**Animatronic stegosaurus, 6 m**

**Who and why**
- Theme parks, zoos and malls want a large dinosaur that draws visitors all season and that park staff can place and repair.

**What it is**
- A 6 m animatronic stegosaurus with soft, scaly skin. It stands still on a scenic base.
- It moves its neck and head sideways and up and down, its jaw, its eyelids and its tail.

**Movement**
- Neck and head: at least 15° to each side, and 10° up and down.
- Jaw: opens at least 20°. A blink takes under 1 s.
- Tail tip: sweeps at least 1.3 m to each side.

**Loads**
- A visitor leaning on the flank: 500 N.
- A fitter standing on the base under the belly: 800 N.
- A hand pressing down on the snout or the end of the tail: 200 N.
- Works outdoors in rain, and in wind up to 12 m/s.

**Must fit**
- Our control cabinet, a separate product: 24 V DC, 450 W for the figure, seven switched outputs that can ramp up and down, with one switch input each. It has no position control and no air supply. Mains stays in the cabinet.
- A high-cube container door, 2.34 m wide and 2.58 m high. Some finishing on site is acceptable.
- At most 450 kg. It rolls on level floors and can be lifted by a fork truck.

**Service**
- One fitter can replace any drive on site and keep the skin.

**Volume, cost and maker**
- 120 a year, at a works cost under US$6,000 without the cabinet.
- We are a workshop for park figures, used to welded steel and soft skins.
- We have two sculptors, and nothing larger than a drill press to finish a welded frame.

The designer's answer:

**What the brief asks of the structure**

The flank is about 1.4 m above the floor, so a 500 N lean tips the figure with 500 × 1.43 = 715 N m. A hand on the beak tip acts 1.28 m ahead of the neck's pivot: 256 N m. A hand at the end of the tail's steel acts 2.3 m behind the tail's root: about 460 N m, besides the tail's own weight. The cabinet has no position control, so the mechanism itself must limit the travel.

**Design decisions**

1. **A welded skeleton takes the loads, not the flesh.** A self-supporting shell would need reinforcement at every drive. A truss of 40 and 30 mm square tube runs from shoulders to hips, on four legs of 50 × 50 × 2.5 mm tube. A lean bends each leg with about 125 N × 1.05 m / 2 = 66 N m, or 9 MPa. The welded frame is S235, which welds easily.

2. **Cranks move the joints.** Air cylinders would need a compressor. A motor directly on each joint would have to reverse and would need limit switches. Instead, a 24 V worm gearmotor turns a crank right round, and a rod rocks a lever. The swing to each side is asin(crank/lever). Torque at mid stroke is motor torque × lever/crank × 0.95.

| Axis | Lever/crank, mm | Swing | Rated torque |
|---|---|---|---|
| Neck sideways | 142/50 | ±20.6° | 40 N m |
| Neck up and down | 150/40 | ±15.5° | 53 N m |
| Head sideways | 57/20 | ±20.5° | 32 N m |
| Head up and down | 65/14 | ±12.4° | 53 N m |
| Jaw | 60/12 | ±11.5° | 7 N m |
| Lids | 23/10 | ±25.8° | 0.5 N m |
| Tail | 142/50 | ±20.6° | 121 N m |

   A park switch in each motor gives the cabinet its one input. Between shows each crank stops at a dead centre, where a push on the joint puts no torque on the worm.

3. **Springs carry the neck.** With 15 kg of neck at 0.35 m and 8 kg of head at 0.9 m, the weight asks 122 N m, more than twice what the motor gives. Two tension springs of 5 mm wire, stretched 95 mm, pull 550 N each at 108 mm above the pivot: 119 N m. The motor keeps the remainder and the skin's pull.

4. **The tail has three links.** A rigid tail, 2.56 m long, would sweep only 2.56 × sin 20° = 0.88 m. To reach 1.3 m it would have to swing 31°, and the skin at the root would have to stretch half as far again. Crossed rods make the second and third links turn further than the first. At 20° of the root the second stands at about 37°, and the third at 52° on the left but 49° on the right. On the right the tip therefore moves about 0.80 sin 20° + 0.75 sin 37° + 1.01 sin 49° = 1.49 m, and on the left a little more. One motor does it all. The price is leverage: the tip moves 4.75 m per radian of the root, so 25 N of wind at the tip asks 119 N m. On the crank that is 119/2.84/0.95 = 44 N m. The tail's sleeves add up to 26 N m, which is 2.6 times the neck's by their girth, length and turn. The two don't peak together: they ask most about 30° of crank from mid stroke, 44 × cos 30° + 2 × 26 × sin 30° × cos 30° = 61 N m.

5. **Bearings forgive a welded frame.** We can't bore two seats in line in a frame this large. The neck and the tail's root therefore turn in bought flange bearings that align themselves. Their 16 mm holes round M12 bolts leave 2 mm to shift them. The head hangs in four spherical plain bearings. The tail's two rear joints have bronze bushes on 12 mm pins of 42CrMo4. The hand alone bends the front pin to about 370 MPa, which mild steel wouldn't bear.

6. **The flesh is cast in halves.** Carving would take our two sculptors days on each of 120 figures. A set of moulds is paid for once, and this serves the cost aim. Trunk parts split on the middle plane. Scales near the parting are lower and lean toward the pull, so that the soft foam strips. Fourteen steel hoops hold the trunk's foam.

7. **Thin sleeves bridge the joints.** Foam running through a joint would have to be bent at every stroke. Instead, a latex sleeve is glued across each of the five joints of neck, head and tail. On neck and tail it thins to 1 mm between its rims. Its pull is estimated at 10 N m on the neck's sideways crank, of 15 N m available. A 3 mm wall would ask about three times that.

8. **The legs are bolted on.** The torso gets its foam before the legs are attached, and nothing may be welded after that. Each leg has an 8 mm flange and four M10 bolts at both ends. The upper flange stands beside the post, so its bolts go in from outside.

9. **The base rolls, then stands.** Four castors of 150 kg each carry it. On site, four jack screws take the weight, and outdoors anchor bolts go through the same feet. Tubes under the rails reach below the rock's skirt for the forks. A 12 mm plywood deck on rails and cross tubes carries the fitter.

10. **The back plates plug in.** There are 28 foam plates in 11 sizes. Fourteen of them are cast over steel rods that fit tube sockets on the skeleton; the others are only glued into their pockets. The four tallest are bonded in on site.

**Making**

- Frame: tube and rod sawn square or mitred; hoops bent from rod with one butt weld each.
- Brackets, levers, cranks and rods: laser-cut plate. Cranks are bored and tapped on the drill press; bush and pin holes are reamed.
- Posts, pins and bosses: turned.
- Foam and latex: cast in moulds, then painted.
- Eyeballs and eyelids: printed, since their curved walls and small bosses would otherwise need moulds of their own.
- Bought: gearmotors, bearings, bushes, shoulder screws, castors, plugs and junction box.

**Cables**

One 12 mm cable climbs the right front leg to a junction box in the chest. From there a lead runs to each motor, with slack at every pivot it crosses. The neck's up-and-down motor rides on the turning yoke, so its lead stands in a free bow.

**Assembly and service**

1. Weld the truss with its hoops and sockets; weld neck, skull and tail frames apart.
2. Fit neck, head and tail with their bearings, motors, rods and springs.
3. Wire up and run the bare frame for a day.
4. Glue on the trunk's foam and the sleeves.
5. Bolt on the legs, then the base from below; glue on the outer leg foam and toes.
6. Fit plates, spikes and the belly hatch.

The hatch is 1.2 m long and held by two screws. It opens the way to the neck's sideways motor and the tail motor. For the other five drives the fitter slits a seam and glues it again.

**Check against the brief**

- Length: 5.94 m with neck and tail straight, 60 mm short of the nominal 6 m, which a longer foam tip on the tail must make up.
- Neck, head and jaw travel: met, ±20°, ±15°, ±20°, ±12° and 22°, against ±15°, ±10°, ±15°, ±10° and 20°.
- Blink: met, 60/80 rpm = 0.75 s, or about 0.85 s with ramps of 0.1 s at start and stop, where 1 s is the limit.
- Tail sweep: met, about 1.49 m on the weaker side for the 1.3 m asked.
- Lean of 500 N: it doesn't tip, since 330 kg × 9.81 × 0.50 m = 1,620 N m resists 715 N m. The hoops' local strength is to be tested.
- Fitter of 800 N: to be tested. A 400 mm strip of plywood between the cross tubes sees about 13 MPa.
- Hand of 200 N: to be tested. At mid stroke the neck's worm sees 256/3.75 = 68 N m against 80 stalled, and the head's 28 against 36. The tail's first tube sees about 100 MPa with its own weight.
- Wind of 12 m/s: not met by the tail motor, the weakest margin, nor, by estimate, by the neck's sideways motor; the rest is to be tested. Wind alone takes nearly all of the tail's rated torque. With the sleeves' pull the peak of 61 N m lies above the motor's rated 45 N m, though under the 70 N m at which its clutch slips. Before release the tail motor must get a slower gear: at 5 rpm the same power gives 45 × 8/5 = 72 N m, and a sweep from one side to the other takes 6 s. Its clutch must rise with it, to 70 × 8/5 = 112 N m, or it would slip below the rated torque. The show's timing at that pace has still to be worked out. The modelled show is too quick even for the present motor: the tail's first move takes 95° of crank, or 95/48 = 2.0 s at 8 rpm, and gets 1.6 s. On the neck and head, about 0.43 m², the wind presses with some 45 N, 0.66 m from the pivot: 45 × 0.66/2.84/0.95 = 11 N m on the sideways crank. With the sleeve that makes 11 × cos 30° + 2 × 10 × sin 30° × cos 30° = 18 N m, above the rated 15 N m. This motor needs a slower gear too: 7 rpm gives 15 × 10/7 = 21 N m. The neck's widest move in the show, about 113° of crank, then takes 113/42 = 2.7 s and gets 1.9 s, so the show must be slowed here too. The sleeves' pull is to be measured.
- Rain: to be tested. The skin sheds it, drains empty belly and chin, and the motors are IP53.
- All season: not shown. The number of strokes in a season has to be worked out, and sleeves, bushes and motors run for as many; the latex must also stand sun and ozone under its paint.
- Cabinet: seven outputs, met. Running current is estimated at 18.5 A, or 443 W of the 450 W; to be measured. If it proves higher, the show must keep some drives still while others run.
- Container door: met with the four tallest plates off and the tail stopped at mid stroke; about 2.47 m high and 1.4 m wide, in an opening of 2.58 m by 2.34 m.
- Mass: estimated at 330 kg; to be weighed.
- Rolling: met, since even three castors bear 3 × 150 = 450 kg.
- Fork truck: not yet shown. The bearers hang 80 mm above the floor, 4 mm below the rock's skirt. The centre of mass has still to be worked out, to place the forks.
- Service: to be tested. The hatch serves two drives, and the other five cost a glued seam.
- Cost: not costed; the sum against US$6,000, fence included, is due before release. Cast flesh, switched motors and laser-cut plate serve it.

Two trade-offs remain. A 200 N push sideways on the snout at mid stroke would exceed the stalled torque of the head's sideways drive, and of the neck's present one, so the running figure needs a fence. It must be delivered with the figure, at a distance worked out from the tail's sweep and a visitor's reach, and it adds to the works cost; without it the figure mustn't run before visitors anywhere. The model doesn't yet include the fence, the longer tail tip or the slower gears of tail and neck: it still has the present, faster motors. The fence's distance, its height and its footing against a leaning crowd have still to be worked out. So has the room that the sleeves need: as the joints turn, they run into the foam beside them, at the tail's second joint by 27 cm³. The leg flanges disappear under foam for good.

design.py (build123d, millimetres) builds the pieces and their assembly, and ends with product, the parts list, where each made piece names the folder of its shop programs. Its other words: bodies: what moves as one, the first standing still; joins: how the copies of a body hold; joints: a tree, each at 0 in the pose drawn; loops: pins that close a linkage; springs: their two ends; cables: drawn only; order: each copy with the way it comes from, and how far; show: about six seconds of the product at work; slings: cloth or cord fast to two bodies; carries: the load of its use; yearly: how many are made in a year; spec: the ratings, loads, sizes and flows of such a product; drives: what moves each axis; tools: tool points with their payload. Part 1 of 4:

FILE: design.py
"""Animatronic stegosaurus, 6 m: a welded steel skeleton with seven crank drives, under moulded foam on a rock slab.

x is the animal's left, y runs from snout to tail, z is up. Sizes are given with neck, head and tail straight; POSE turns them.
"""
import functools
import math
import random
from bisect import bisect
from itertools import accumulate, pairwise

from build123d import *
from build123d import SkipClean


# ---------------------------------------------------------------- axes
X, Y, Z = Vector(1, 0, 0), Vector(0, 1, 0), Vector(0, 0, 1)
NECK = Vector(0, -900, 1450)  # neck yaw and pitch cross here
HEAD = Vector(0, -1530, 1640)  # head yaw and pitch cross here
JAW = Vector(0, -1950, 1592)
EYE = Vector(96, -1784, 1742)
TAIL = [Vector(0, y, 1638) for y in (1200, 2000, 2750)]  # upright pivots, at the height of the tail's spine
POSE = {"neck yaw": -6, "head yaw": 19, "tail sway": 14}  # from straight, toward the animal's left
RANGE = {"neck yaw": 20, "neck pitch": 15, "head yaw": 20, "head pitch": 12, "tail sway": 20}  # to each side
JAW_SHUT, JAW_OPEN, LID_WIDE, LID_SHUT = -11, 11, -4, 46  # from where they stand

# ---------------------------------------------------------------- flesh
# Rows of the trunk: y, half width, belly, back, fullness (2 is an ellipse)
TORSO = [(-1168, 82, 1368, 1532, 2), (-1150, 128, 1322, 1578, 2), (-1120, 175, 1275, 1625, 2), (-1075, 220, 1230, 1670, 2), (-1020, 254, 1196, 1700, 2), (-950, 277, 1150, 1724, 2),
         (-850, 305, 1040, 1750, 2.1), (-600, 348, 915, 1835, 2.2), (-300, 395, 865, 1925, 2.2), (100, 445, 848, 1995, 2.2), (500, 455, 865, 2035, 2.2),
         (900, 405, 950, 2020, 2.2), (1200, 326, 1150, 1946, 2), (1300, 310, 1173, 1927, 2), (1380, 272, 1220, 1880, 2), (1440, 220, 1282, 1818, 2), (1490, 149, 1369, 1731, 2)]
NECK_ROWS = [(-1600, 122, 1478, 1800, 2.1), (-1530, 130, 1450, 1808, 2.2), (-1400, 142, 1396, 1774, 2.25),
             (-1250, 166, 1330, 1722, 2.25), (-1110, 206, 1264, 1700, 2.3), (-1050, 226, 1238, 1702, 2.3), (-1000, 234, 1222, 1700, 2.3)]
HEAD_ROWS = [(-2135, 64, 1496, 1716, 2.5), (-2060, 88, 1480, 1738, 2.9), (-2000, 100, 1483, 1752, 3.2), (-1900, 114, 1486, 1782, 3.5), (-1840, 126, 1486, 1822, 3.8),
             (-1780, 134, 1482, 1852, 4.2), (-1690, 140, 1476, 1848, 3.7), (-1630, 142, 1480, 1832, 2.7), (-1598, 132, 1488, 1804, 2.4), (-1580, 105, 1520, 1765, 2.2)]
TAIL_ROWS = [[(1320, 284, 1215, 1895, 2), (1400, 274, 1236, 1884, 2.1), (1520, 246, 1292, 1858, 2.1), (1750, 205, 1368, 1815, 2.1), (2000, 176, 1414, 1790, 2),
              (2060, 165, 1425, 1779, 2), (2110, 137, 1455, 1749, 2), (2150, 92, 1504, 1700, 2)],
             [(2030, 158, 1432, 1772, 2), (2085, 166, 1432, 1784, 2.1), (2300, 140, 1478, 1774, 2.1), (2550, 120, 1518, 1768, 2.1), (2750, 108, 1536, 1760, 2),
              (2790, 100, 1544, 1752, 2), (2820, 82, 1563, 1733, 2), (2838, 62, 1583, 1713, 2)],
             [(2765, 96, 1548, 1748, 2), (2800, 103, 1544, 1758, 2.1), (2980, 88, 1566, 1750, 2.1), (3300, 66, 1594, 1726, 2.1), (3500, 48, 1604, 1696, 2.1),
              (3690, 30, 1613, 1672, 2), (3740, 24, 1618, 1666, 2), (3760, 10, 1632, 1652, 2)]]
# The hollows in which the balls turn under the skin: centre, level radius, upright radius
NECK_BALL, HEAD_BALL = (tuple(NECK), 288, 288), (tuple(HEAD), 160, 175)
TAIL_BALLS = [((0, TAIL[0].Y, 1550), 334, 404), ((0, TAIL[1].Y, 1602), 182, 194), ((0, TAIL[2].Y, 1648), 114, 118)]
# The sleeves: the part before and the part after, their pivot, the rake of the edges, and the y of the front edge, any crease, and the rear edge
SKINS = {"head": ("head", "neck", HEAD, 0, (-1642, -1592, -1498)), "neck": ("neck", "torso", NECK, 0.12, (-1170, -970)), "tail 1": ("torso", "tail 1", TAIL[0], -0.15, (1262, 1468)),
         "tail 2": ("tail 1", "tail 2", TAIL[1], 0, (2005, 2148)), "tail 3": ("tail 2", "tail 3", TAIL[2], 0, (2745, 2845))}
SKIN_LAP, SKIN_SCALES = 18, 2.2  # a sleeve is glued on at both edges; height of its scales
SKIN_THIN = 1  # between their glued rims the neck's and tail's sleeves have this wall, and hollow scales, so that they stretch easily
SKIN_SIZES = {"head": (2.6, 10, 26), "neck": (2.4, 5, 39), "tail 1": (2.6, 7, 50), "tail 2": (2.6, 5, 38), "tail 3": (2.8, 5, 30)}  # wall, room under it, pitch of its scales
SKIN_RINGS, SKIN_STAVES = {"head": 12, "neck": 6, "tail 1": 6, "tail 2": 4, "tail 3": 4}, 26  # of a sleeve's core
# Rooms inside the foam: y, radius, height of the middle, straight side
TORSO_ROOM = [(-1175, 125, 1500, 30), (-1070, 170, 1468, 28), (-970, 228, 1435, 30), (-620, 288, 1380, 220), (-220, 340, 1402, 280), (190, 378, 1428, 280),
              (500, 385, 1450, 280), (850, 345, 1478, 280), (1200, 275, 1535, 130), (1330, 250, 1550, 100), (1420, 200, 1585, 70), (1500, 182, 1615, 50)]
NECK_ROOM = [(-1620, 92, 1640, 64), (-1530, 98, 1635, 90), (-1400, 100, 1592, 80), (-1190, 125, 1522, 60), (-990, 150, 1500, 60)]
HEAD_ROOM = [(-2020, 40, 1606, 60), (-1960, 62, 1625, 90), (-1875, 80, 1640, 90), (-1790, 90, 1660, 110), (-1705, 92, 1660, 100), (-1570, 92, 1645, 60)]
TAIL_ROOMS = [[(1310, 200, 1560, 100), (1620, 172, 1584, 70), (1860, 146, 1596, 40), (2030, 138, 1610, 20), (2090, 116, 1622, 16), (2160, 94, 1638, 16)],
              [(2020, 110, 1625, 16), (2290, 100, 1631, 16), (2560, 84, 1644, 16), (2770, 82, 1648, 10), (2845, 48, 1646, 10)],
              [(2755, 62, 1645, 10), (2960, 52, 1650, 10), (3060, 34, 1644, 10)]]
STAVES = 17  # round the top of a room, and as many round its bottom
HATCH = (-440, 780, 1035)  # the belly between these y and under this furrow comes off, under the neck yaw and tail motors with their cranks and plugs
# Ridges (+) and furrows (-) on a flank: the points (y, z) of their way, reach, height
TORSO_FOLDS = [((-270, 1850), (-270, 1550), (-200, 1250), 50, -20), ((-10, 1900), (-40, 1620), (10, 1330), 48, -22), ((230, 1930), (195, 1660), (230, 1380), 48, -22),
               ((460, 1950), (425, 1700), (450, 1430), 48, -20), ((690, 1850), (690, 1200), 54, -16),  # between the ribs, and before the thigh
               ((-570, 1690), (-660, 1520), (-750, 1330), 135, 44), ((990, 1880), (1010, 1720), 150, 40),  # the shoulder blade and the hip, from which the legs grow
               ((-400, 1040), (600, 1030), 38, -14), ((-400, 1120), (600, 1110), 44, 10), ((-380, 965), (600, 945), 28, -12),
               ((-930, 1300), (-720, 1020), 34, -14), ((-930, 1215), (-800, 1060), (-620, 975), 28, -12)]
NECK_FOLDS = [((-1600, 1560), (-1100, 1375), 24, -14), ((-1600, 1604), (-1100, 1428), 28, 8), ((-1540, 1512), (-1120, 1335), 20, 8), ((-1560, 1482), (-1120, 1298), 18, -8),
              ((-1230, 1660), (-1200, 1470), 26, -7), ((-1340, 1700), (-1310, 1500), 26, -6)]
HEAD_FOLDS = [((-1700, 1735), (-1712, 1788), (-1748, 1816), (-1795, 1818), (-1838, 1794), (-1880, 1756), 23, 36),  # the brow
              ((-1920, 1742), (-1990, 1722), (-2075, 1706), 19, 20), ((-1762, 1748), (-1815, 1742), 36, -22),  # the snout's edge, and the eye's hollow
              ((-1722, 1700), (-1755, 1678), (-1800, 1674), (-1850, 1690), 16, 11), ((-1900, 1684), (-1985, 1664), 30, -13),  # the bag under the eye, and the snout's hollow
              ((-1690, 1600), (-1775, 1580), 82, 27), ((-1672, 1660), (-1660, 1590), (-1676, 1535), (-1740, 1512), 26, 12),  # the cheek, and the jaw's round corner
              ((-1880, 1622), (-2010, 1612), 24, 8), ((-2030, 1584), (-2066, 1636), (-2092, 1702), 15, 8),  # the lip, and the roll over the beak's root
              *(((-1700, z + 32), (-1745, z), (-1805, z - 6), (-1855, z + 10), 13, -8) for z in (1640, 1590))]  # the cheek's wrinkles
TAIL_FOLDS = [((1400, 1385), (2100, 1490), 26, -9), ((2120, 1495), (2800, 1575), 18, -6)]
# Legs: x where the leg's middle plane meets the floor, its lean inward, and rows: height along it, thickness outside, inside, front, rear
LEGS = {"front": (554, 12, [(170, 108, 134, -926, -618), (300, 106, 120, -912, -618), (450, 108, 108, -858, -590), (610, 128, 122, -778, -508), (712, 142, 134, -744, -462), (765, 124, 120, -706, -450),
                            (870, 146, 148, -750, -468), (1020, 158, 165, -832, -516), (1175, 176, 150, -872, -520), (1330, 188, 120, -868, -455),
                            (1480, 188, 100, -815, -375), (1615, 172, 80, -730, -315), (1700, 132, 60, -640, -322), (1750, 40, 30, -530, -395)]),
        "hind": (545, 7.5, [(170, 124, 136, 966, 1268), (310, 116, 126, 978, 1256), (465, 106, 112, 995, 1240), (655, 126, 112, 981, 1237), (860, 172, 118, 885, 1195), (960, 200, 120, 832, 1190),
                            (1040, 194, 124, 820, 1198), (1210, 200, 148, 774, 1220), (1410, 212, 150, 752, 1245), (1615, 208, 130, 752, 1235), (1765, 184, 120, 785, 1200),
                            (1865, 132, 90, 845, 1150), (1930, 40, 30, 950, 1070)])}
LEG_FOLDS = {"front": [((-700, 1190), (-540, 1130), 30, -10), ((-600, 1560), (-690, 1340), 36, -14), ((-580, 880), (-470, 905), 18, -10), ((-720, 765), (-620, 745), (-520, 770), 18, -9)],
             "hind": [((850, 1060), (1150, 1100), 30, -9), ((960, 1750), (1000, 1250), 45, -12), ((1000, 560), (1230, 580), 18, -6)]}
LEG_ROOMS, LEG_WALL = {"front": [(330, 660), (800, 1620)], "hind": [(330, 700), (800, 1780)]}, 32  # hollows between these heights
# Where the legs cover them: the flank's windows (y, z) and the legs' pocket (x, z) for the upper flanges, from the middle of the girdle
ARMPITS = {"front": [(-80, -145), (-14, -195), (86, -195), (86, 66), (-80, 66)], "hind": [(-76, -56), (10, -56), (34, -33), (34, 48), (-76, 48)]}
FLANGE_ROOM = [(-200, -30), (-45, -56), (10, -56), (10, 90), (-200, 90)]
# Feet: middle of the sole, width of a toe, and toes: angle from straight ahead, reach of the nail
FEET = {"front": ((486, -765), 98, [(-45, 262), (-18, 268), (9, 256), (36, 242)]), "hind": ((505, 1115), 140, [(-37, 274), (8, 276), (48, 244)])}
TOE = [(0, 96, 1.04), (42, 142, 1.14)]  # the nail, and the toe that climbs the ankle behind it: how far back it starts, height, share of the width
TOE_LENGTH, DOME = 170, [(0, 1), (0.25, 0.92), (0.55, 0.77), (0.82, 0.56), (1, 0.24)]  # shares of height and size
SCALE_PITCH = {"torso": 50, "neck": 35, "head": 26, "front": (44, 52), "hind": (52, 60), "tail": (52, 44, 38)}  # a leg's outside and inside
# The belly and the tail's underside have folds in place of scales: up to this share of the way round from belly to back
UNDERSIDE = {"torso": 0.21, "neck": 0.08, "head": 0.1, "tail 1": 0.27, "tail 2": 0.27, "tail 3": 0.27}
CHEST = -640  # before this y the torso is scaled as far down as the neck
SCALE_RISE, SCALE_TOP = 0.24, 0.34  # a scale is a pyramid of this height over its pitch, cut off at this share
SCALE_LEAST, SCALE_LEAN = 0.07, 1.8  # its height at a mould's parting, and how far it leans toward the pull
PARTING_LEAN = 0.19  # draft of the skin beside a mould's parting
# Back plates: length, width, thickness, how far the tip trails, core
PLATE_SIZES = {"850": (850, 490, 70, 70, "long"), "700": (700, 420, 66, 120, "long"), "640": (640, 500, 64, -30, "long"), "460": (460, 380, 54, 0, "short"), "530": (530, 325, 60, 110, "short"),
               "490": (490, 335, 58, 95, "short"), "380": (380, 245, 52, 55, None), "360": (360, 320, 50, 30, "short"), "230": (230, 175, 44, 45, None), "160": (160, 125, 36, 50, None),
               "120": (120, 110, 32, 25, None)}
PLATE_OUTLINE = [(0, -0.29, 0.29, 1), (0.1, -0.39, 0.38, 1), (0.25, -0.48, 0.46, 0.97), (0.42, -0.53, 0.44, 0.9), (0.58, -0.53, 0.33, 0.8), (0.73, -0.47, 0.19, 0.68),
                 (0.86, -0.37, 0.09, 0.55), (0.95, -0.23, 0.04, 0.4), (1, -0.03, 0.04, 0.2)]  # shares: height, front edge, rear edge, thickness
PLATE_LEVELS = (-0.16, 0, 0.11, 0.22, 0.34, 0.47, 0.6, 0.72, 0.82, 0.9, 0.96, 1)
GROOVE_PITCH, GROOVE_DEPTH, ROOT_ANGLE = 42, 5, 38
# The rod in a plate or spike plugs into a tube on the skeleton: its diameter, length and plug; the tube's wall and play, and how far under the keel it ends
CORES, CORE_WALL, CORE_PLAY, CORE_UNDER = {"long": (15, 550, 80), "short": (10, 300, 40)}, 2.3, 0.4, 3
CORE_SLANTS = {"640": 8, "460": 9, "360": 4}  # in these plates the rod leans forward, so that on the tail it lies beside a hoop
CAGES = {"torso": (10, 10), "neck": (8, 10), "head": (6, 6), "tail 1": (10, 12), "tail 2": (8, 10), "tail 3": (6, 6)}  # rod of hoops and stays


def socket_radius(which):
    return (CORES[which][0] + CORE_PLAY) / 2 + CORE_WALL


def on_hoop(size, k, row, x, lean, way):
    """A tail plate whose socket is welded before (-1) or behind (1) the hoop in this row of link k's room."""
    part = f"tail {k}"
    return size, part, x, TAIL_ROOMS[k - 1][row][0] + way * (CAGES[part][0] / 2 + socket_radius(PLATE_SIZES[size][4])), lean, CORE_SLANTS[size]


# Each plate: size, what carries it, x and y of its root, lean outward, tilt toward the tail
PLATES = [("120", "neck", 76, -1458, 26, 2), ("160", "neck", 84, -1352, 42, 10), ("230", "neck", 104, -1210, 18, 4), ("380", "torso", 180, -865, 29, -25),
          ("530", "torso", 165, -456, 32, -12), ("700", "torso", 162, 68, 34, -12), ("850", "torso", 168, 630, 27, -1), ("640", "torso", 150, 1044, 37, 6),
          on_hoop("460", 1, 1, 112, 32, -1), on_hoop("460", 1, 2, 140, 58, 1), on_hoop("360", 2, 1, 102, 66, -1), ("230", "tail 2", 80, 2560, 55, 0),
          ("230", "tail 3", 68, 2915, 76, 0), ("160", "tail 3", 58, 3090, 72, 0),
          ("120", "neck", -76, -1458, 26, 2), ("160", "neck", -96, -1325, 30, 10), ("160", "neck", -110, -1186, 24, 3), ("230", "torso", -170, -885, 28, -29),
          ("490", "torso", -168, -700, 21, -7), ("530", "torso", -196, -216, 23, -14), ("700", "torso", -203, 294, 24, -5), ("850", "torso", -198, 890, 33, 11),
          on_hoop("640", 1, 1, -112, 35, -1), on_hoop("460", 1, 2, -140, 55, 1), on_hoop("360", 2, 1, -102, 66, -1), ("230", "tail 2", -84, 2570, 60, 0),
          ("230", "tail 3", -68, 2915, 76, 0), ("160", "tail 3", -58, 3090, 72, 0)]
SPIKE = [(0, 0, 44, 60), (120, 2, 46, 62), (260, 14, 43, 56), (400, 40, 33, 42), (510, 72, 20, 25), (585, 102, 6, 7)]  # along, rise, half thickness, half width
# A pair of spikes: y, lean outward, tilt toward the tip, and reach from the spine to the skin. Their sockets cross, so left and right stand 15 mm apart
SPIKES, SPIKE_KEEL = [(3350, 57, -2, 76), (3500, 61, -4, 55)], (14, 20)  # depth and half width of a spike's keel
MOUTH, MOUTH_SLOPE = Vector(0, -2046, 1576), 9  # corner of the mouth, and fall of the bite
BEAK_ROOT = [(0, 0), (-22, 28), (-47, 60), (-62, 98), (-71, 136), (-100, 240)]  # where the skin ends on the upper beak: y and z from the corner
BITE_LINE = [(-160, -12), (-112, -1), (-70, 4), (-30, 2), (10, -2), (180, -2)]  # the beaks' edges along the bite, hooked at the tip
UPPER_BEAK = [(-14, 153, 88), (10, 151, 87), (40, 147, 85), (72, 136, 80), (105, 115, 70), (132, 88, 57), (152, 56, 40)]  # height, half length, half width
LOWER_BEAK = [(6, 148, 84), (-14, 144, 83), (-34, 132, 79), (-54, 119, 71), (-70, 95, 57), (-80, 58, 36)]
BEAK_BACK, BEAK_TAPER, CHIN = 16, 0.3, 97  # the beaks' middle lies behind the corner; how much they narrow to the tip; radius of the chin about the jaw's pin
EYE_R, EYE_WALL, LID_GAP, LID_WALL, LID_EAR = 30, 2.8, 1, 2.5, 33
# Slab: its top edge, then ledges (+) and hollows (-), and cracks
SLAB_TOP, SLAB_WIDEST, SLAB_BOTTOM, SLAB_FOOT, SLAB_WALL = 220, 188, 84, 630, 22  # heights; greatest half width of its foot; wall
SLAB = [(-580, -1030), (-320, -1062), (-20, -1052), (320, -1068), (570, -1044), (634, -945), (616, -720), (590, -430), (594, -40), (608, 330), (648, 800), (678, 1030),
        (612, 1290), (300, 1320), (-100, 1285), (-470, 1312), (-626, 1230), (-662, 960), (-616, 460), (-594, -120), (-606, -520), (-640, -880)]
LEDGES = [(-16, [(-230, -800), (-60, -900), (170, -880), (280, -760), (250, -680), (140, -700), (90, -650), (0, -690), (-60, -650), (-150, -710)]),
          (14, [(60, -220), (330, -260), (470, -60), (450, 240), (300, 480), (60, 420), (-90, 260), (-40, 40)]),
          (26, [(170, -90), (330, -110), (370, 120), (260, 300), (110, 230), (90, 60)]),
          (18, [(-520, -300), (-330, -260), (-250, 0), (-300, 330), (-420, 560), (-540, 420)]), (12, [(-250, 760), (-60, 840), (140, 900), (200, 1180), (-220, 1200)]),
          (-10, [(330, 560), (470, 470), (560, 620), (540, 770), (350, 780), (200, 690)]), (-9, [(-190, -190), (-120, -20), (-170, 300), (-60, 520), (-230, 470), (-220, 130)])]
CRACKS = [[(40, 810), (-40, 760), (-110, 640), (-200, 610), (-300, 570)], [(-330, -600), (-250, -560), (-270, -450), (-190, -380), (-170, -290)], [(240, -330), (330, -320), (420, -380), (530, -350)],
          [(-40, -990), (-130, -940), (-210, -950), (-250, -880)], [(20, 520), (120, 560), (190, 620), (150, 760)], [(-110, -600), (10, -570), (130, -600), (260, -550), (330, -580)],
          [(-420, 640), (-470, 720), (-540, 740)], [(500, -200), (540, -40), (510, 120), (550, 330)], [(10, -350), (-60, -270), (-50, -150)]]
TONGUE = [(0, 52, 34), (9, 50, 32), (16, 38, 22), (19, 18, 9)]  # height, half length, half width
MOUTH_DEPTH, BEAK_RIM, TONGUE_Y = 20, 13, -58
EYE_SLIT, EYE_MOUND = [(96, 28, 15), (160, 42, 22)], (54, 41)  # the almond opening: x, half length, half height; half length and radius of the smooth lids round it
NOSTRIL, NOSTRIL_RINGS = Vector(0, -2026, 1676), [(72, 5, 3), (82, 12, 8), (115, 22, 15)]

# ---------------------------------------------------------------- steel skeleton
BASE_Z, BASE_TUBE, BASE_RAIL_X, BASE_HALF, BASE_CROSS_Y = 140, (60, 2), 420, 570, (-170, 495)
BEARER_Y = (-250, 650)  # tubes under the rails, lower than the slab's skirt, for a fork lift
PLY_T, PLY_SCREW, PLY_SCREWS, PILOT = 12, (4.8, 22, 9.1, 4), (5, 420), 3.8  # exterior plywood under the slab; its screws' thread, length and head; their number, pitch and hole in a rail
PLY = [(525, -950, 30), (532, -740, 30), (670, -300, -190), (670, 330, -190), (548, 930, 30), (536, 1195, 30)]  # the left half of its outline: x, y, radius
ANCHOR_Y, ANCHOR_WIDE, ANCHOR_T, ANCHOR_TOE, ANCHOR_HIGH, ANCHOR_LIFT, ANCHOR_HOLES, JACK_SCREW = (-640, 965), 76, 8, 74, 150, 12, (54, 18), 35
CASTOR_X, CASTOR_PAD, CASTOR_WHEEL, CASTOR_TRAIL = 500, 15, 75, 24
FLANGE, FLANGE_BOLTS, FLANGE_T = (80, 130), (48, 100), 8  # at both ends of each leg, which is bolted on after the torso has its foam
POST_TUBE, TRUSS_TUBE, LIGHT_TUBE = (50, 2.5), (40, 2.5), (30, 2)
DECK_Z, DECK_T, SPINE_Z, LONGERON_X, TRUSS_Y = 1262, 12, 1630, 215, (-300, 150, 600)
TRUSS_STAGGER, RISER_HALF, STRUT_X = 16, 75, (255, 52)  # the hip struts' lower and upper ends
SOLE_Z, HIP_Z = BASE_Z + BASE_TUBE[0] / 2 + 2 * FLANGE_T, DECK_Z - POST_TUBE[0] / 2
POSTS = {"front": [(-835, SOLE_Z), (-580, 745), (-700, HIP_Z)], "hind": [(1160, SOLE_Z), (1000, HIP_Z)]}  # y, z in the leg's middle plane
SPINE_GAP = 45  # from an upright pivot to the tube that ends beside it
HOOP_ROD, LIGHT_ROD, FLANK_Z = CAGES["torso"][0], CAGES["head"][0], 1430
OUTRIGGERS, TAIL_SOCKETS = {"Short": 70, "Long": 150}, {"long": 85, "short": 50}  # lengths of the tubes beside the spine that carry sockets, and of the sockets on hoops
CAGE_RODS, CAGE_DROP = {"neck": 250, "tail 1": 280, "tail 2": 310}, 6  # length of the four stringers in a link's hoops; those on the flanks pass under the hoops' butt welds
STRINGER = (4, 16)  # flat bar
HOOPS = {"torso": TORSO_ROOM[3:8], "neck": NECK_ROOM[2:4], "head": HEAD_ROOM[2:5:2], "tail 1": TAIL_ROOMS[0][1:3], "tail 2": TAIL_ROOMS[1][1:3], "tail 3": TAIL_ROOMS[2][1:2]}
SKULL_STAY_Z = (1700, 1666)
POST_D, JOURNAL, BEARING_BOLTS, BEARING_FLANGE, BEARING_LONG, RING_BACK = 40, 25, 99, 15, 36, 2  # flange bearing UCFL205; its ring begins behind its face
WASHER = (13, 24, 2.5)  # ISO 7089; the M12 bolts leave 2 mm to line a bearing up in its 16 mm holes
NECK_TOP, TAIL_TOP = SPINE_Z - TRUSS_TUBE[0] / 2, SPINE_Z + 1.5 * TRUSS_TUBE[0] + DECK_T  # upper faces of the top decks
NECK_SLOPE, NECK_BAR, CHEEK_X, CHEEK_T = 16, 105, 53, 12
YOKE_REAR, YOKE_PLATE_Y, UPPER_RIB_Z = 335, 190, 1540
SPRING_X, SPRING_ROD, SPRING_GROOVE, SPRING_FRONT, SPRING_REAR = 88, 16, 3, Vector(0, -65, 108), 245
COILS = {"Balance spring": (5, 36, 36, 230), "Head spring": (3.5, 24, 26, 116)}  # wire, outside, turns, free length
EYE_BOLT, EYE_BOLT_AT = (6, 25, 14, 9), Vector(0, -26, 48)  # DIN 444: thread and hole, length, eye, its thickness; the eye's place from the head's pivot
HOOK_RAKE = 0.75  # the head's spring pulls aslant, so its hook bears on the eye's edge
FORK_GAP, LEAD_IN = 2, 0.5  # between the cross and its fork; chamfer of a reamed seat
PIVOT = (19, 6, 9, 16)  # spherical plain bearing GE10 on each of the head's trunnions, so that two need not be in line: outside, width of outer and inner ring, ball
PIVOT_SEAT, PIVOT_LIP, DRILL_POINT = 18.97, 17, 0.6  # its seat is P7; in the fork it ends on a lip that carries the head: the lip's bore, and its slope
FORK_T, FORK_R, FORK_WIDE, FORK_REACH, CROSS_UP, CROSS_DOWN, CROSS_T, CROSS_ARM = 8, 12, 50, 52, 75, 95, 20, 27
SKULL_X, SKULL_T, SKULL_WEB, SKULL_WEB_AT, KEY_HOLE = 31, 6, (100, 4), Vector(0, -110, -18), 8
TAIL_TUBES, TAIL_END, TAIL_PLATE, TAIL_PAD = [POST_TUBE, TRUSS_TUBE, LIGHT_TUBE], 3530, 12, 10  # the tip beyond the steel is foam, and bends
TAIL_LINKS = [(Vector(68, 30), Vector(-90, 15)), (Vector(42, 0), Vector(-55, 25))]  # each rod's anchor beside one pivot, and its pin beside the next
TAIL_LEVER_T, BRACE = (10, 12), (70, 280)
PIN_D, PIN_PLAY, BOSS_D, KNUCKLE_BUSH, CLIP = 12, 0.05, 25, (16, 12, 22, 2), (9, 18.5, 1.1)  # bush: seat, length, flange, its thickness; DIN 6799 clip
# Crank drives. Over the motor's face: bracket, and crank from and to. bush: bore, seat, length of its screw's shoulder; rod: thickness, eye, shank; thread and head as ISO 7379
# size names the motor's screws, pins the shoulder screws and bushes; lock is how far the set screw's top lies from the shaft's axis
LARGE = dict(motor="Large", size="Large", pins="Large", plug="Motor", shaft=16, bore=33, plate=12, crank=(17, 33), lock=18,
             bush=(10, 14, 12), rod=(8, 29, 18), thread=(8, 13), head=(16, 7), screws=[tuple(p.position)[:2] for p in PolarLocations(38, 3, 90)])
HEAVY = {**LARGE, "motor": "Tail", "pins": "Heavy", "shaft": 20, "lock": 20.5, "bush": (12, 16, 12), "rod": (10, 29, 18), "thread": (10, 16), "head": (18, 9)}
MEDIUM = {**LARGE, "motor": "Medium", "size": "Small", "plug": "M12", "shaft": 12, "bore": 50, "plate": 6, "crank": (2, 15), "lock": 13.5, "screws": [(x, y) for x in (-24, 36) for y in (-20, 20)]}
SMALL = {**MEDIUM, "motor": "Small", "bore": 18, "crank": (9, 22), "rod": (8, 22, 12)}  # with a longer shaft, and its socket on the side
QUICK = dict(motor="Jaw", size="Small", pins="Small", plug="M8", shaft=8, bore=18, plate=6, crank=(9, 19), lock=9,
             bush=(6, 10, 8), rod=(4, 19, 12), thread=(5, 9.5), head=(10, 4.5), screws=[(x, y) for x in (-9, 33) for y in (-14, 14)])
TINY = dict(motor="Tiny", size="Tiny", pins="Tiny", plug="M8", shaft=6, bore=10, plate=3, crank=(16, 22), lock=7,
            bush=(4, 4.2, 3), rod=(2.5, 10, 6), thread=(3, 4), head=(7, 3), screws=[(x, y) for x in (-9, 24) for y in (-9, 9)])
LINKAGE = {"yaw": (142, 50, 480), "neck pitch": (150, 40, 230), "head yaw": (57, 20, 220), "head pitch": (65, 14, 215), "jaw": (60, 12, 130), "lids": (23, 10, EYE.X)}  # lever, crank, rod
MOTORS = {"Tail": (120, 8, 45, 70, 5500), "Large": (100, 10, 15, 80, 3000), "Medium": (50, 12, 12, 36, 950), "Small": (50, 12, 12, 36, 950), "Jaw": (15, 40, 1.5, 3, 360),
          "Tiny": (5, 80, 0.25, 0.7, 165)}  # watts, rpm, rated and stalled N m (the tail's: at which its clutch slips), grams
LINK_EFFICIENCY = 0.95
HEAD_YAW_Z, LID_MOTOR_HALF, EYE_STALK = -80, 11, (16, -16)  # the stalk's diameter and height under the eye's middle
EYE_PEG, EYE_FOOT = 3, (25, 6)  # the hole that locates an eye's stalk; how far under it the foot is screwed on, and its thickness
BOX_AT, BOX_SIZE, BOX_SCREWS = (5, 480), (90, 110, 55), (70, 90)
SPINE_TIES, LEAD_TIES = (-570, -740), (-130, 370)
GLANDS = [(-12, -40), (10, -30), *((x, y) for y in (-10, 10, 30) for x in (-10, 10))]  # one M20, seven M12
# By the shaft: the motor's can from and to, its diameter, y and z; the gear case's radius or reach, width and depth; radius of the crank's hub and eye, and its set screw
CANS = {20: (54, 184, 76, -44, -46), 16: (48, 158, 62, -38, -38), 12: (44, 112, 40, 0, -20), 8: (38, 95, 31, 0, -16), 6: (31, 62, 21, 0, -11)}
CASES = {20: (56, 112, 70), 16: (50, 100, 54), 12: (29, 50, 34), 8: (20, 40, 30), 6: (15, 32, 2 * LID_MOTOR_HALF)}
CRANK_HUBS = {20: (22, 13, 6), 16: (19, 13, 6), 12: (14, 9, 4), 8: (10, 8, 4), 6: (7, 5, 3)}
MOTOR_SCREW = {"Large": (6, 6.6), "Small": (4, 4.5), "Tiny": (3, 3.4)}  # thread and hole
KEYS, FLAT = {20: (6, 12.5), 16: (5, 10), 12: (4, 7.5)}, 3  # width and reach of a shaft's key; the 8 mm shaft's flat
PLUGS, SOCKET_HIGH, NOSE = {"Motor": (26, 58), "M12": (15, 42), "M8": (10, 32)}, 8, (0.32, 6)  # diameter and length; a motor's keyed socket; the nose's radius over the diameter, and its length
SUPPLY_PLUG = (52, 100)
SLIP, PRESS, END_PLAY, FLOAT = 0.03, 0.03, 0.5, 1  # a bush is s6 in H7; play at each end of a knuckle, and of a bush on its shoulder
RING_SCREW, JAW_LEVER_T, HOOP_GAP, STRINGER_BEND, WELD_SINK = 31.5, 10, 1, 24, 0.2  # the last: how deep the spine's edge is dressed under a spike's socket
HATCH_POSTS, HATCH_POST, HATCH_THREAD, HATCH_PLATE = (-160, 440), (14, 42), 14, (60, 4)
DRAIN, DRAINS = 12, {"torso": (-240, 170, 210, 520), "head": (-1800,)}  # at the lowest point of each bay between the hoops
BEARING_HOLES = [(side * BEARING_BOLTS / 2, 0) for side in (1, -1)]
UPRIGHT, HANGING = (Align.CENTER, Align.CENTER, Align.MIN), (Align.CENTER, Align.CENTER, Align.MAX)


# ---------------------------------------------------------------- linkages
def sin(angle):
    return math.sin(math.radians(angle))


def cos(angle):
    return math.cos(math.radians(angle))


def place(origin, z=Z, x=None):
    """A location with its z, and its x, along these ways."""
    return Location(Plane(origin, x_dir=x if x is not None else Y if abs(z.X) > 0.9 else X, z_dir=z))


def turn(pivot, angle):
    return Pos(pivot) * Rot(0, 0, angle) * Pos(-pivot)


def moved(location, point):
    return (location * Pos(point)).position


def meet(a, reach_a, b, reach_b, axis):
    """The point at these distances from a and b, to the left of the line between them as seen down the axis."""
    apart = (b - a).length
    along = (reach_a ** 2 - reach_b ** 2 + apart ** 2) / (2 * apart)
    return a + (b - a) * (along / apart) + axis.cross(b - a) * (math.sqrt(reach_a ** 2 - along ** 2) / apart)


class Rocker:
    """A crank that turns right round and rocks a lever by a rod. Its points lie in the plane of the motor's face, and axis is the way the shaft points."""

    def __init__(self, sizes, kit, pivot, axis, middle, run, can, turned=0.0):
        self.lever, self.crank, self.rod = LINKAGE[sizes]
        self.kit, self.axis = kit, axis
        self.centre = pivot + middle * math.sqrt(self.lever ** 2 - self.crank ** 2) + run * self.rod
        self.pin = pivot + middle.rotate(Axis((0, 0, 0), axis), turned) * self.lever
        self.wrist = meet(self.centre, self.crank, self.pin, self.rod, axis)
        self.motor = place(self.centre, axis, can)
        self.screws = [self.motor * Pos(x, y) for x, y in kit["screws"]]


BEAM_WAY, BEAM_UP = Vector(0, -cos(NECK_SLOPE), sin(NECK_SLOPE)), Vector(0, sin(NECK_SLOPE), cos(NECK_SLOPE))
YOKE_X = CHEEK_X + CHEEK_T - LARGE["crank"][1]
JAW_MIDDLE = (JAW_SHUT + JAW_OPEN) / 2
NECK_YAW = Rocker("yaw", LARGE, Vector(0, NECK.Y, DECK_Z), Z, -X, Y, X, POSE["neck yaw"])
TAIL_SWAY = Rocker("yaw", HEAVY, Vector(0, TAIL[0].Y, DECK_Z), Z, X, -Y, -X, -POSE["tail sway"])
NECK_PITCH = Rocker("neck pitch", LARGE, NECK + X * YOKE_X, X, Vector(0, sin(NECK_SLOPE), -cos(NECK_SLOPE)), Vector(0, cos(NECK_SLOPE), sin(NECK_SLOPE)), Z)
HEAD_YAW = Rocker("head yaw", SMALL, HEAD + Z * HEAD_YAW_Z, Z, X, Y, Y, POSE["head yaw"])
HEAD_PITCH = Rocker("head pitch", MEDIUM, HEAD - X * (SKULL_X + SKULL_T), X, -Z, -Y, -Y)
JAW_DRIVE = Rocker("jaw", QUICK, JAW + X * (SKULL_X + SKULL_T), -X, Z, Y, Y, JAW_MIDDLE)
LID_DRIVE = Rocker("lids", TINY, EYE + Y * LID_MOTOR_HALF, Y, Z, -X, -Z, -(LID_WIDE + LID_SHUT) / 2)
# The lid motor's shaft comes out at both ends; its second crank stands opposite the first and works the right lid
FAR_WRIST = LID_DRIVE.centre * 2 - LID_DRIVE.wrist - Y * 2 * LID_MOTOR_HALF
FAR_EYE = Vector(-EYE.X, FAR_WRIST.Y, EYE.Z)
FAR_PIN = meet(FAR_EYE, LID_DRIVE.lever, FAR_WRIST, LID_DRIVE.rod, -Y)

# Where each link stands. The second and third tail links are led by rods that cross the spine, so that the tail curls as it sways
AT = {"frame": Location(), "neck yoke": turn(NECK, POSE["neck yaw"]), "tail 1": turn(TAIL[0], -POSE["tail sway"])}
AT["neck"] = AT["neck yoke"]
AT["head cross"] = AT["head"] = AT["jaw"] = AT["left lid"] = AT["right lid"] = AT["neck"] * turn(HEAD, POSE["head yaw"])
CARRIER = {part: "frame" if part == "torso" else part for part in HOOPS}
# The cable ends in its plug on the floor. The control boxes that it plugs into stand there in cases of their own, and are left out
PLUG = Pos(940, -318, SUPPLY_PLUG[0] / 2) * Rot(0, 0, 10) * Rot(0, 90, 0)
TAIL_RODS = []
for k, (anchor, pin) in enumerate(TAIL_LINKS):
    start = moved(AT[("frame", "tail 1")[k]], TAIL[k] + anchor)
    pivot, length = moved(AT[f"tail {k + 1}"], TAIL[k + 1]), (TAIL[k + 1] + pin - TAIL[k] - anchor).length
    end = meet(start, length, pivot, pin.length, Z)
    AT[f"tail {k + 2}"] = Pos(pivot) * Rot(0, 0, math.degrees(math.atan2(pin.cross(end - pivot).Z, pin.dot(end - pivot)))) * Pos(-TAIL[k + 1])
    TAIL_RODS.append((start, end, length))


# ---------------------------------------------------------------- cutting list
def leg_place(which, side=1):
    x, lean, _ = LEGS[which]
    return Pos(side * x, 0, 0) * Rot(0, -side * lean, 0)


def post_points(which, side=1):
    x, lean, _ = LEGS[which]
    return [Vector(side * (x - z * sin(lean) / cos(lean)), y, z) for y, z in POSTS[which]]


def upper_flange(which, side=1):
    """The face on which a leg's upper flange bears. It lies beside the post, so that its bolts go in from outside; z is outward, x runs up the post."""
    *_, low, high = post_points(which, side)
    return place(high - X * side * (POST_TUBE[0] / 2 + FLANGE_T) / cos(LEGS[which][1]), Plane(leg_place(which, side)).x_dir * side, high - low)


def girdle(which):
    """The tube across the truss, from one upper flange to the other."""
    faces = [Plane(upper_flange(which, side)) for side in (-1, 1)]
    return cut(POST_TUBE, *(face.origin - X * (FLANGE_T / face.z_dir.X) for face in faces), [face.z_dir for face in faces])


def cut(section, a, b, ends=(None, None), across=None):
    """A length of tube from a to b: its section, its length, mitre and bevel at each end (whose faces lie across these ways), and its place."""
    a, b = Vector(a), Vector(b)
    at = place(a, (b - a).normalized(), across)
    faces = [Z if way is None else moved(Location((0, 0, 0), at.orientation).inverse(), way) for way in ends]
    return section, (b - a).length, [tuple(math.degrees(math.atan(-part / n.Z)) for part in (n.X, n.Y)) for n in faces], at


def beam_point(y):
    return NECK + BEAM_WAY * ((NECK.Y - y) / cos(NECK_SLOPE))


FRONT_Y, HIND_Y = POSTS["front"][0][0], POSTS["hind"][0][0]
SHOULDER, HIP = post_points("front")[-1], post_points("hind")[-1]
TRUSS_Z, YAW_LEVER_Z = DECK_Z - TRUSS_TUBE[0] / 2, DECK_Z + LARGE["crank"][1] + LARGE["bush"][2]
STRUT_FOOT, STRUT_TOP = Vector(STRUT_X[0], HIP.Y, DECK_Z), Vector(STRUT_X[1], TAIL[0].Y - 2 * SPINE_GAP, SPINE_Z + TRUSS_TUBE[0] / 2)
TUBES = {"Base end": cut(BASE_TUBE, (-BASE_HALF, 0, BASE_Z), (BASE_HALF, 0, BASE_Z)),
         "Base rail": cut(BASE_TUBE, (0, FRONT_Y + BASE_TUBE[0] / 2, BASE_Z), (0, HIND_Y - BASE_TUBE[0] / 2, BASE_Z)),
         "Base cross": cut(LIGHT_TUBE, *((side * (BASE_RAIL_X - BASE_TUBE[0] / 2), 0, BASE_Z + (BASE_TUBE[0] - LIGHT_TUBE[0]) / 2) for side in (-1, 1))),
         "Fork bearer": cut(LIGHT_TUBE, *((0, y, BASE_Z - (BASE_TUBE[0] + LIGHT_TUBE[0]) / 2) for y in BEARER_Y)),
         "Shoulder tube": girdle("front"),
         "Hip tube": girdle("hind"),
         "Hip strut": cut(LIGHT_TUBE, STRUT_FOOT, STRUT_TOP, (Z, Z), Y.cross(STRUT_TOP - STRUT_FOOT)),
         "Longeron": cut(TRUSS_TUBE, (0, SHOULDER.Y + POST_TUBE[0] / 2, TRUSS_Z), (0, HIP.Y - POST_TUBE[0] / 2, TRUSS_Z)),
         "Truss cross": cut(TRUSS_TUBE, *((side * (LONGERON_X - TRUSS_TUBE[0] / 2), 0, TRUSS_Z) for side in (-1, 1))),
         "Truss leg": cut(LIGHT_TUBE, (LONGERON_X, TRUSS_STAGGER, DECK_Z), (0, TRUSS_STAGGER, NECK_TOP), (Z, Z), Y),
         "Truss diagonal": cut(LIGHT_TUBE, (0, 23, DECK_Z), (0, 360, NECK_TOP), (Z, Z)),
         "Spine": cut(TRUSS_TUBE, (0, NECK.Y + SPINE_GAP, SPINE_Z), (0, TAIL[0].Y - SPINE_GAP, SPINE_Z)),
         "Riser": cut(TRUSS_TUBE, *((side * RISER_HALF, STRUT_TOP.Y, SPINE_Z + TRUSS_TUBE[0]) for side in (-1, 1))),
         "Neck bar": cut(TRUSS_TUBE, *(NECK + BEAM_WAY * NECK_BAR + X * side * CHEEK_X for side in (-1, 1)), across=BEAM_WAY),
         "Neck beam": cut(TRUSS_TUBE, NECK + BEAM_WAY * (NECK_BAR + TRUSS_TUBE[0] / 2), beam_point(HEAD.Y + FORK_REACH), (None, Y)),
         "Tail brace": cut(LIGHT_TUBE, (0, TAIL[0].Y + BRACE[0], YAW_LEVER_Z + DECK_T), TAIL[0] + (0, BRACE[1], -POST_TUBE[0] / 2), (Z, Z)),
         "Tail spine 1": cut(TAIL_TUBES[0], TAIL[0] + Y * POST_D / 2, TAIL[1] - Y * SPINE_GAP),
         "Tail spine 2": cut(TAIL_TUBES[1], TAIL[1] - Y * BOSS_D, TAIL[2] - Y * SPINE_GAP),
         "Tail spine 3": cut(TAIL_TUBES[2], TAIL[2] - Y * BOSS_D, (0, TAIL_END, TAIL[2].Z))}
for side, hand in ((1, "Left"), (-1, "Right")):
    (sole, elbow, _), (heel, _) = (post_points(which, side) for which in LEGS)
    shoulder, hip = (moved(upper_flange(which, side), (FLANGE[0] / 2, 0, POST_TUBE[0] / 2 + FLANGE_T)) for which in LEGS)
    bend, outward = (elbow - sole).normalized() + (shoulder - elbow).normalized(), Plane(leg_place("front", side)).x_dir
    TUBES[f"{hand} forearm post"] = cut(POST_TUBE, sole, elbow, (Z, bend), outward)
    TUBES[f"{hand} arm post"] = cut(POST_TUBE, elbow, shoulder, (bend, None), outward)
    TUBES[f"{hand} hind post"] = cut(POST_TUBE, heel, hip, (Z, None), Plane(leg_place("hind", side)).x_dir)


def hoop_sizes(part, k):
    """Rod, radius of its middle line and straight side of a hoop that lies against the foam."""
    rod = CAGES[part][0]
    return rod, HOOPS[part][k][1] - rod / 2, HOOPS[part][k][3]


def stay(part, k, upper=False):
    """Middle and length of the level rod that ties a hoop to the frame. A torso hoop has an upper one too, under the spine."""
    (y, _, middle, straight), (_, radius, _), rod = HOOPS[part][k], hoop_sizes(part, k), CAGES[part][1]
    y += sum(CAGES[part]) / 2
    if part.startswith("tail"):
        z = TAIL[0].Z - (TAIL_TUBES[int(part[-1]) - 1][0] + rod) / 2
    elif part == "torso":
        z = (SPINE_Z if upper else TRUSS_Z) - (TRUSS_TUBE[0] + rod) / 2
    else:
        z = SKULL_STAY_Z[k] if part == "head" else beam_point(y).Z - (TRUSS_TUBE[0] + rod) / 2 / cos(NECK_SLOPE)
    return Vector(0, y, z), round(2 * math.sqrt(radius ** 2 - max(abs(z - middle) - straight / 2, 0) ** 2)) + 2


def cage_rod(part, out):
    """The place of a straight stringer that lies inside both hoops of a link, on the side that out points to."""
    rod = CAGES[part][0]
    front, rear = (Vector(0, y, middle - CAGE_DROP * abs(out.X)) + out * (radius - rod / 2 + abs(out.Z) * straight / 2) for y, radius, middle, straight in HOOPS[part])
    run, way = Y * (rear - front).Y + out * (rear - front).dot(out), (rear - front).normalized()
    inward = (run * (out.dot(run) / run.dot(run)) - out).normalized()
    return place((front + rear) / 2 + inward * ((rod + LIGHT_ROD) / 2) - way * (CAGE_RODS[part] / 2), way, Z.cross(way))


def stringer_points(which):
    """A stringer inside the torso hoops, as (y, distance out) at each hoop, and a little past the first and last."""
    way = {"back": 1, "belly": -1, "flank": 0}[which]
    rods = [Vector(y, way * (middle - FLANK_Z) + abs(way) * straight / 2 + radius - HOOP_ROD / 2) for y, radius, middle, straight in HOOPS["torso"]]
    points = [rod + (rods[min(k + 1, len(rods) - 1)] - rods[max(k - 1, 0)]).cross(Z).normalized() * ((HOOP_ROD + STRINGER[0]) / 2) for k, rod in enumerate(rods)]
    return [points[0] + (points[0] - points[1]).normalized() * 15, *points[1:-1], points[-1] + (points[-1] - points[-2]).normalized() * 15]


def hatch_seat(y):
    """The lower end of a post that hangs from the belly stringer."""
    a, b = next((a, b) for a, b in pairwise(stringer_points("belly")) if a.X < y < b.X)
    slope = (b.Y - a.Y) / (b.X - a.X)
    return Vector(0, y, FLANK_Z - a.Y - slope * (y - a.X) - abs(slope) * HATCH_POST[0] / 2 - STRINGER[0] / 2 - HATCH_POST[1])


# ---------------------------------------------------------------- shaping tools
def through(rows, at):
    """The row at this place, on curves that pass through the given rows and never overshoot them."""
    k = min(max(bisect([r[0] for r in rows], at) - 1, 0), len(rows) - 2)
    step = rows[k + 1][0] - rows[k][0]
    t, found = (at - rows[k][0]) / step, []
    for i in range(1, len(rows[0])):
        before, here, after = ((rows[j + 1][i] - rows[j][i]) / (rows[j + 1][0] - rows[j][0]) for j in (max(k - 1, 0), k, min(k + 1, len(rows) - 2)))
        p, q = (2 * a * here / (a + here) * step if a * here > 0 else 0 for a in (before, after))
        found.append((1 + 2 * t) * (1 - t) ** 2 * rows[k][i] + t * (1 - t) ** 2 * p + t * t * (3 - 2 * t) * rows[k + 1][i] + t * t * (t - 1) * q)
    return found

def relief(folds, a, b):
    """How far the ridges and furrows lift a flank at (a, b)."""
    lift = 0
    for *way, reach, height in folds:
        away = []
        for (a0, b0), (a1, b1) in pairwise(way):
            t = min(max(((a - a0) * (a1 - a0) + (b - b0) * (b1 - b0)) / ((a1 - a0) ** 2 + (b1 - b0) ** 2), 0), 1)
            away.append(math.hypot(a - a0 - t * (a1 - a0), b - b0 - t * (b1 - b0)))
        lift += height * math.exp(-(min(away) / reach) ** 2)
    return lift


def arch(u, depth, low, high, fullness):
    """A point on half a section, from its low edge (u = 0) over its depth to its high edge (u = 1)."""
    s, c = math.sin(math.pi * u), -math.cos(math.pi * u)
    r = (abs(s) ** fullness + abs(c) ** fullness) ** (-1 / fullness)
    out = depth * s * r if 0 < u < 1 else 0
    return out, (low + high) / 2 + c * r * ((high - low) / 2 - PARTING_LEAN * out * math.exp(-3 * s * r))


def flank(rows, folds=()):
    """The left skin of a trunk part, as a point for each u (belly to back) and v (front to rear)."""
    def point(u, v):
        y = rows[0][0] + v * (rows[-1][0] - rows[0][0])
        half, belly, back, fullness = through(rows, y)
        x, z = arch(u, half, belly, back, fullness)
        return Vector(x + relief(folds, y, z) * min(2 * x / half, 1), y, z)
    return point


def leg_side(which, side):
    """The outer (1) or inner (-1) skin of a left leg, about its middle plane."""
    rows, folds = LEGS[which][2], LEG_FOLDS[which] if side > 0 else ()

    def point(u, v):
        z = rows[0][0] + v * (rows[-1][0] - rows[0][0])
        outside, inside, front, rear = through(rows, z)
        depth = outside if side > 0 else inside
        x, y = arch(u, depth, front, rear, 2.15)
        return Vector(side * (x + relief(folds, y, z) * min(2 * x / depth, 1)), y, z)
    return point


def spaced(lengths, shares):
    """Where, from 0 to 1, these shares of a run of steps end."""
    run = [0, *accumulate(lengths)]
    found = [(min(bisect(run, s * run[-1]), len(lengths)) - 1, s * run[-1]) for s in shares]
    return [(k + (s - run[k]) / lengths[k]) / len(lengths) for k, s in found]


def staggered(count, odd):
    """Shares of a row of scales between two edges."""
    return [0, *((k + 0.45 + 0.4 * odd) / (count + 0.3) for k in range(count)), 1]


def scale_rows(surface, pitch):
    """The middles of the scales with their shares of the way round, in staggered rows of even pitch, each a little off its place."""
    dice = random.Random(pitch)
    lines = [[surface(u, k / 100) for k in range(101)] for u in (0.1, 0.3, 0.5, 0.7, 0.9)]
    along = [sum((line[k] - line[k + 1]).length for line in lines) / len(lines) for k in range(100)]
    heights = spaced(along, staggered(round(sum(along) / pitch / 0.9), 0.5))
    rows = []
    for j, v in enumerate(heights):
        across = [(a - b).length for a, b in pairwise(surface(k / 32, v) for k in range(33))]
        count = max(round(sum(across) / pitch), 1)
        shares = [s + dice.uniform(-0.2, 0.2) / (count + 1) * (0 < s < 1) for s in staggered(count, j % 2)]
        room = min(v - heights[j - 1], heights[j + 1] - v) if 0 < j < len(heights) - 1 else 0
        rows.append([(surface(u if 0 < s < 1 else s, (v if room else round(v)) + dice.uniform(-0.2, 0.2) * room * (0.08 < s < 0.92)), s)
                     for s, u in zip(shares, spaced(across, shares))])
    return rows


def scale_faces(cell, pitch, pull, height):
    """One scale on its cell: a flat top and bevels. Near a mould's parting it is lower and leans toward the pull, so that the soft foam strips."""
    middle = sum(cell, Vector()) / len(cell)
    normal = sum(((a - middle).cross(b - middle) for a, b in zip(cell, cell[1:] + cell[:1])), Vector()).normalized()
    normal *= math.copysign(1, normal.dot(pull))
    way = normal + pull * SCALE_LEAN
    apex = middle + way * (min(SCALE_RISE, SCALE_LEAST + 0.7 * normal.dot(pull)) * pitch / way.dot(normal))
    drops = [(apex - corner).dot(normal) for corner in cell]
    if min(drops) < 1:
        return [(cell[k - 1], cell[k], middle) for k in range(len(cell))]
    top = [apex + (corner - apex) * ((1 - height) * min(drops) / drop) for corner, drop in zip(cell, drops)]
    return [top, *((cell[k - 1], cell[k], top[k], top[k - 1]) for k in range(len(cell)))]


def skin_polygons(surface, pitch, pull, height, bare):
    """The polygons of a skin, and the flat faces that close it. Its rim has no scales, nor has any place that bare names."""
    marked = scale_rows(surface, pitch)
    rows = [[point for point, _ in row] for row in marked]
    spot = {(j, k): p for j, row in enumerate(rows) for k, p in enumerate(row)}
    fans = {(j, k): {} for j, row in enumerate(marked[1:-1], 1) for k, mark in enumerate(row[1:-1], 1) if not bare(*mark)}
    polygons = []
    for j in range(len(rows) - 1):
        low, high = ([(i, k) for k in range(len(rows[i]))] for i in (j, j + 1))
        while len(low) > 1 or len(high) > 1:
            shorter = len(high) == 1 or len(low) > 1 and (spot[low[1]] - spot[high[0]]).length < (spot[high[1]] - spot[low[0]]).length
            corners = (low[0], high[0], (low if shorter else high)[1])
            (low if shorter else high).pop(0)
            if not any(key in fans for key in corners):
                polygons.append([spot[key] for key in corners])
                continue
            corner = (spot[corners[0]] + spot[corners[1]] + spot[corners[2]]) / 3
            for here, start, end in (corners, corners[1:] + corners[:1], corners[2:] + corners[:2]):
                if here in fans:
                    fans[here][start] = (end, corner)
                elif start not in fans:
                    polygons.append((spot[here], spot[start], corner))
    for key, fan in fans.items():
        walk, cell, neighbours = min(fan), [], []
        for _ in fan:
            neighbours.append(walk)
            walk, corner = fan[walk]
            cell.append(corner)
        polygons += scale_faces(cell, pitch, pull, height) + [(spot[other], cell[k], cell[k - 1]) for k, other in enumerate(neighbours) if other not in fans]
    return [*polygons, rows[0], rows[-1], [row[0] for row in rows] + [row[-1] for row in rows[::-1]]]


def enclosed(polygons):
    """The solid inside flat polygons."""
    return Solid(Shell([Face(Wire.make_polygon(polygon)) for polygon in polygons]))


def underside(part, y, share):
    return share < UNDERSIDE["neck" if part == "torso" and y < CHEST else part]


def scaly(surface, pitch, bare, pull=X, height=SCALE_TOP):
    """A solid under a skin of scales."""
    return enclosed(skin_polygons(surface, pitch, pull, height, bare))


def lining(polygons, wall, pull):
    """The solid that lies so far under a half's skin, scale for scale, and ends on the same parting."""
    *skin, front, rear, parting = polygons
    middle, normals, under = sum(parting, Vector()) / len(parting), {}, {}
    for polygon in skin:
        a, b, c, *_ = polygon
        normal = (b - a).cross(c - a).normalized()
        for point in polygon:
            normals.setdefault(tuple(point), []).append(normal * math.copysign(1, normal.dot((a - middle).normalized() + pull)))
    for point, ways in normals.items():
        way = sum(ways, Vector())
        way -= pull * (way.dot(pull) * (Vector(point) in parting))
        under[point] = Vector(point) - way * (wall * len(ways) / way.dot(way))
    facets = [(first, *edge) for first, *others in (*skin, front, rear) for edge in pairwise(others)]
    return enclosed([[under[tuple(point)] for point in polygon] for polygon in (*facets, parting)])


def hewn(rings):
    """A solid with flat facets between rings of as many points."""
    flat = lambda p, q, r, s: abs((q - p).cross(r - p).normalized().dot(s - p)) < 1e-9
    quads = [(a[k - 1], a[k], b[k], b[k - 1]) for a, b in pairwise(rings) for k in range(len(a))]
    return enclosed([*(facet for quad in quads for facet in ([quad] if flat(*quad) else [quad[:3], (quad[0], *quad[2:])])), rings[0], rings[-1]])


@functools.cache
def skin_point(part, x, y):
    """The point of a trunk part's back over (x, y)."""
    rows, folds, _ = TRUNK[part]
    surface, v, low, high = flank(rows, folds), (y - rows[0][0]) / (rows[-1][0] - rows[0][0]), 0.5, 1
    for _ in range(10):
        middle = (low + high) / 2
        low, high = (middle, high) if surface(middle, v).X > abs(x) else (low, middle)
    return Vector(x, y, surface(high, v).Z)


TRUNK = {"torso": (TORSO, TORSO_FOLDS, SCALE_PITCH["torso"]), "neck": (NECK_ROWS, NECK_FOLDS, SCALE_PITCH["neck"]), "head": (HEAD_ROWS, HEAD_FOLDS, SCALE_PITCH["head"]),
         **{f"tail {k + 1}": (TAIL_ROWS[k], TAIL_FOLDS, SCALE_PITCH["tail"][k]) for k in range(3)}}


def stance(x, lean, tilt):
    """How a plate or spike stands: its x runs toward the tail, its z toward its tip."""
    return Rot(0, math.copysign(lean, x), 0) * Rot(-tilt, 0, 0) * Rot(0, 0, 90)


def spike_seat(side, y, lean, tilt, reach):
    """A spike's socket lies on the far edge of the tail's spine, and against the other spike's."""
    (size, wall), r = TAIL_TUBES[2], socket_radius("short")
    edge = Vector(-side * (size / 2 - 2 * wall), y + side * r * math.hypot(1, sin(tilt) / cos(tilt) / cos(lean)), TAIL[2].Z + size / 2 - 2 * wall)
    return Pos(edge + Vector(-side * cos(lean), 0, sin(lean)) * (2 * wall + r - WELD_SINK)) * stance(side, lean, tilt) * Pos(0, 0, reach) * Rot(0, 0, 90 - 90 * side)


def plate_section(size, height):
    """A lens with grooves on both faces, across a plate at this height."""
    length, width, thick, trail, _ = PLATE_SIZES[size]
    front, rear, full = through(PLATE_OUTLINE, max(height, 0) / length)
    count = max(round(width / GROOVE_PITCH), 4)
    spots = [(0, 0), (0.1, 0), *((0.1 + 0.8 * (k + step) / count, step < 1) for k in range(count) for step in (0.3, 1)), (1, 0)]
    face = [(trail * (max(height, 0) / length) ** 2 + width * (front + s * (rear - front)),
             full * (thick / 2 * (0.2 + 0.8 * (4 * s * (1 - s)) ** 0.7) - GROOVE_DEPTH * deep * min(thick / 60, 1))) for s, deep in spots]
    outline = [(face[0][0] - 3 * full, 0), *face, (face[-1][0] + 3 * full, 0), *((x, -y) for x, y in face[::-1])]
    return [Vector(x, y, height) for x, y in outline]


def leaf(size):
    length = PLATE_SIZES[size][0]
    return hewn([plate_section(size, length * share) for share in PLATE_LEVELS])


def oval(x, y, z, a, b, plane=Plane.XY):
    """An ellipse about (x, y) at height z over a plane, a along its x and b along its y."""
    return Wire([Edge.make_ellipse(a, b, plane.offset(z).shift_origin(plane.from_local_coords((x, y, z))))])


def spike_body():
    return Solid.make_loft([oval(0, rise, along, wide, thick) for along, rise, thick, wide in [(-60, *SPIKE[0][1:]), *SPIKE]])


def toe_domes(which):
    """The nails and knuckles of a left foot, each a dome that leans back toward the leg."""
    middle, wide, toes = FEET[which]
    return [Solid.make_loft([oval(0, back - reach + TOE_LENGTH * (1 - full / 2 - 0.1 * up ** 2), high * up, wide * share * full ** 0.7 / 2, TOE_LENGTH * full / 2, Plane.XY.rotated((0, 0, angle)))
                             for up, full in DOME]).translate((*middle, SLAB_TOP), transform=True) for angle, reach in toes for back, high, share in TOE]


BITE = Pos(MOUTH) * Rot(MOUTH_SLOPE, 0, 0)  # the plane of the upper beak's edge
GAPE = Pos(JAW) * Rot(-JAW_SHUT, 0, 0) * Pos(-JAW) * BITE * Pos(0, 0, -2)  # and of the lower beak's, as drawn


def prow(up, long, wide):
    """A level outline of a beak, which narrows toward its tip."""
    points = [(wide * sin(a) * (1 - BEAK_TAPER * min(cos(a), 0) ** 2), BEAK_BACK + long * cos(a), up) for a in range(0, 360, 30)]
    return Wire([Edge.make_spline(points, periodic=True, parameters=list(range(13)))])


def beak_body(rows):
    return Solid.make_loft([prow(*row) for row in rows])


def beyond_bite(way):
    """All that lies over (1) or under (-1) the beaks' edge."""
    with BuildPart() as bite:
        with BuildSketch(Plane.YZ):
            with BuildLine():
                edge = Spline(*BITE_LINE[:-1], tangents=((4, 1), (1, 0)))
                Polyline(edge @ 1, BITE_LINE[-1], (BITE_LINE[-1][0], 40 * way), (BITE_LINE[0][0], 40 * way), edge @ 0)
            make_face()
        extrude(amount=120, both=True)
    return bite.part.solid()


def ragged(points, dice, step, rough):
    """An outline broken into short, uneven lengths."""
    corners = [Vector(p) for p in points]
    runs = [(p, q - p, max(round((q - p).length / step), 1)) for p, q in zip(corners, corners[1:] + corners[:1])]
    return [p + run * (k / count) + run.cross(Z).normalized() * dice.uniform(-rough, rough) for p, run, count in runs for k in range(count)]


def slab_rings():
    """The slab's side from its foot to its top: broken beds of rock, widest at the parting."""
    dice = random.Random(SLAB_TOP)
    edge = ragged(SLAB, dice, 125, 9)
    ways = [(edge[(k + 1) % len(edge)] - edge[k - 1]).cross(Z).normalized() for k in range(len(edge))]
    ring = lambda out, rough, z, sag: [p + way * (out + dice.uniform(0, rough)) + Z * (z - dice.uniform(0, sag)) for p, way in zip(edge, ways)]
    foot = [Vector(min(max(p.X, -SLAB_FOOT), SLAB_FOOT), p.Y, p.Z) for p in ring(-12, 2, SLAB_BOTTOM, 0)]
    return [foot, ring(-8, 2, SLAB_BOTTOM + 52, 26), ring(0, 4, SLAB_BOTTOM + 76, 20), ring(7, 3, SLAB_WIDEST, 0), ring(-6, 8, SLAB_TOP - 6, 14), ring(-28, 18, SLAB_TOP, 0)]


# ---------------------------------------------------------------- foam pieces
# Each foam half is a blank under scales, less what its mould's core forms (cores) and what its cavity or a slide forms (dents)
def carve(blank, *tools):
    with SkipClean(), BuildPart() as piece:
        add(max(blank.cut(*tools).solids(), key=lambda solid: solid.bounding_box(optimal=False).diagonal))
    return piece.part


def mirrored(shape, side):
    return shape if side > 0 else shape.mirror(Plane.YZ)


def prism(plane, points, start, end):
    return Solid.extrude(Face(Wire.make_polygon([plane.from_local_coords((*p, start)) for p in points])), plane.z_dir * (end - start))


def window(y0, y1, z0, z1, x0, x1):
    return prism(Plane.YZ, [(y0, z0), (y1, z0), (y1, z1), (y0, z1)], x0, x1)


def room(rows):
    """The hollow of a trunk part, through the outlines of its hoops. Its core is built of staves, which the hoops press into the foam a little."""
    half = lambda radius, straight: [(radius * cos(180 * k / STAVES), straight / 2 + radius * sin(180 * k / STAVES)) for k in range(STAVES + 1)]
    return hewn([[Vector(way * x, y, middle + way * z) for way in (1, -1) for x, z in half(radius, straight)] for y, radius, middle, straight in rows])
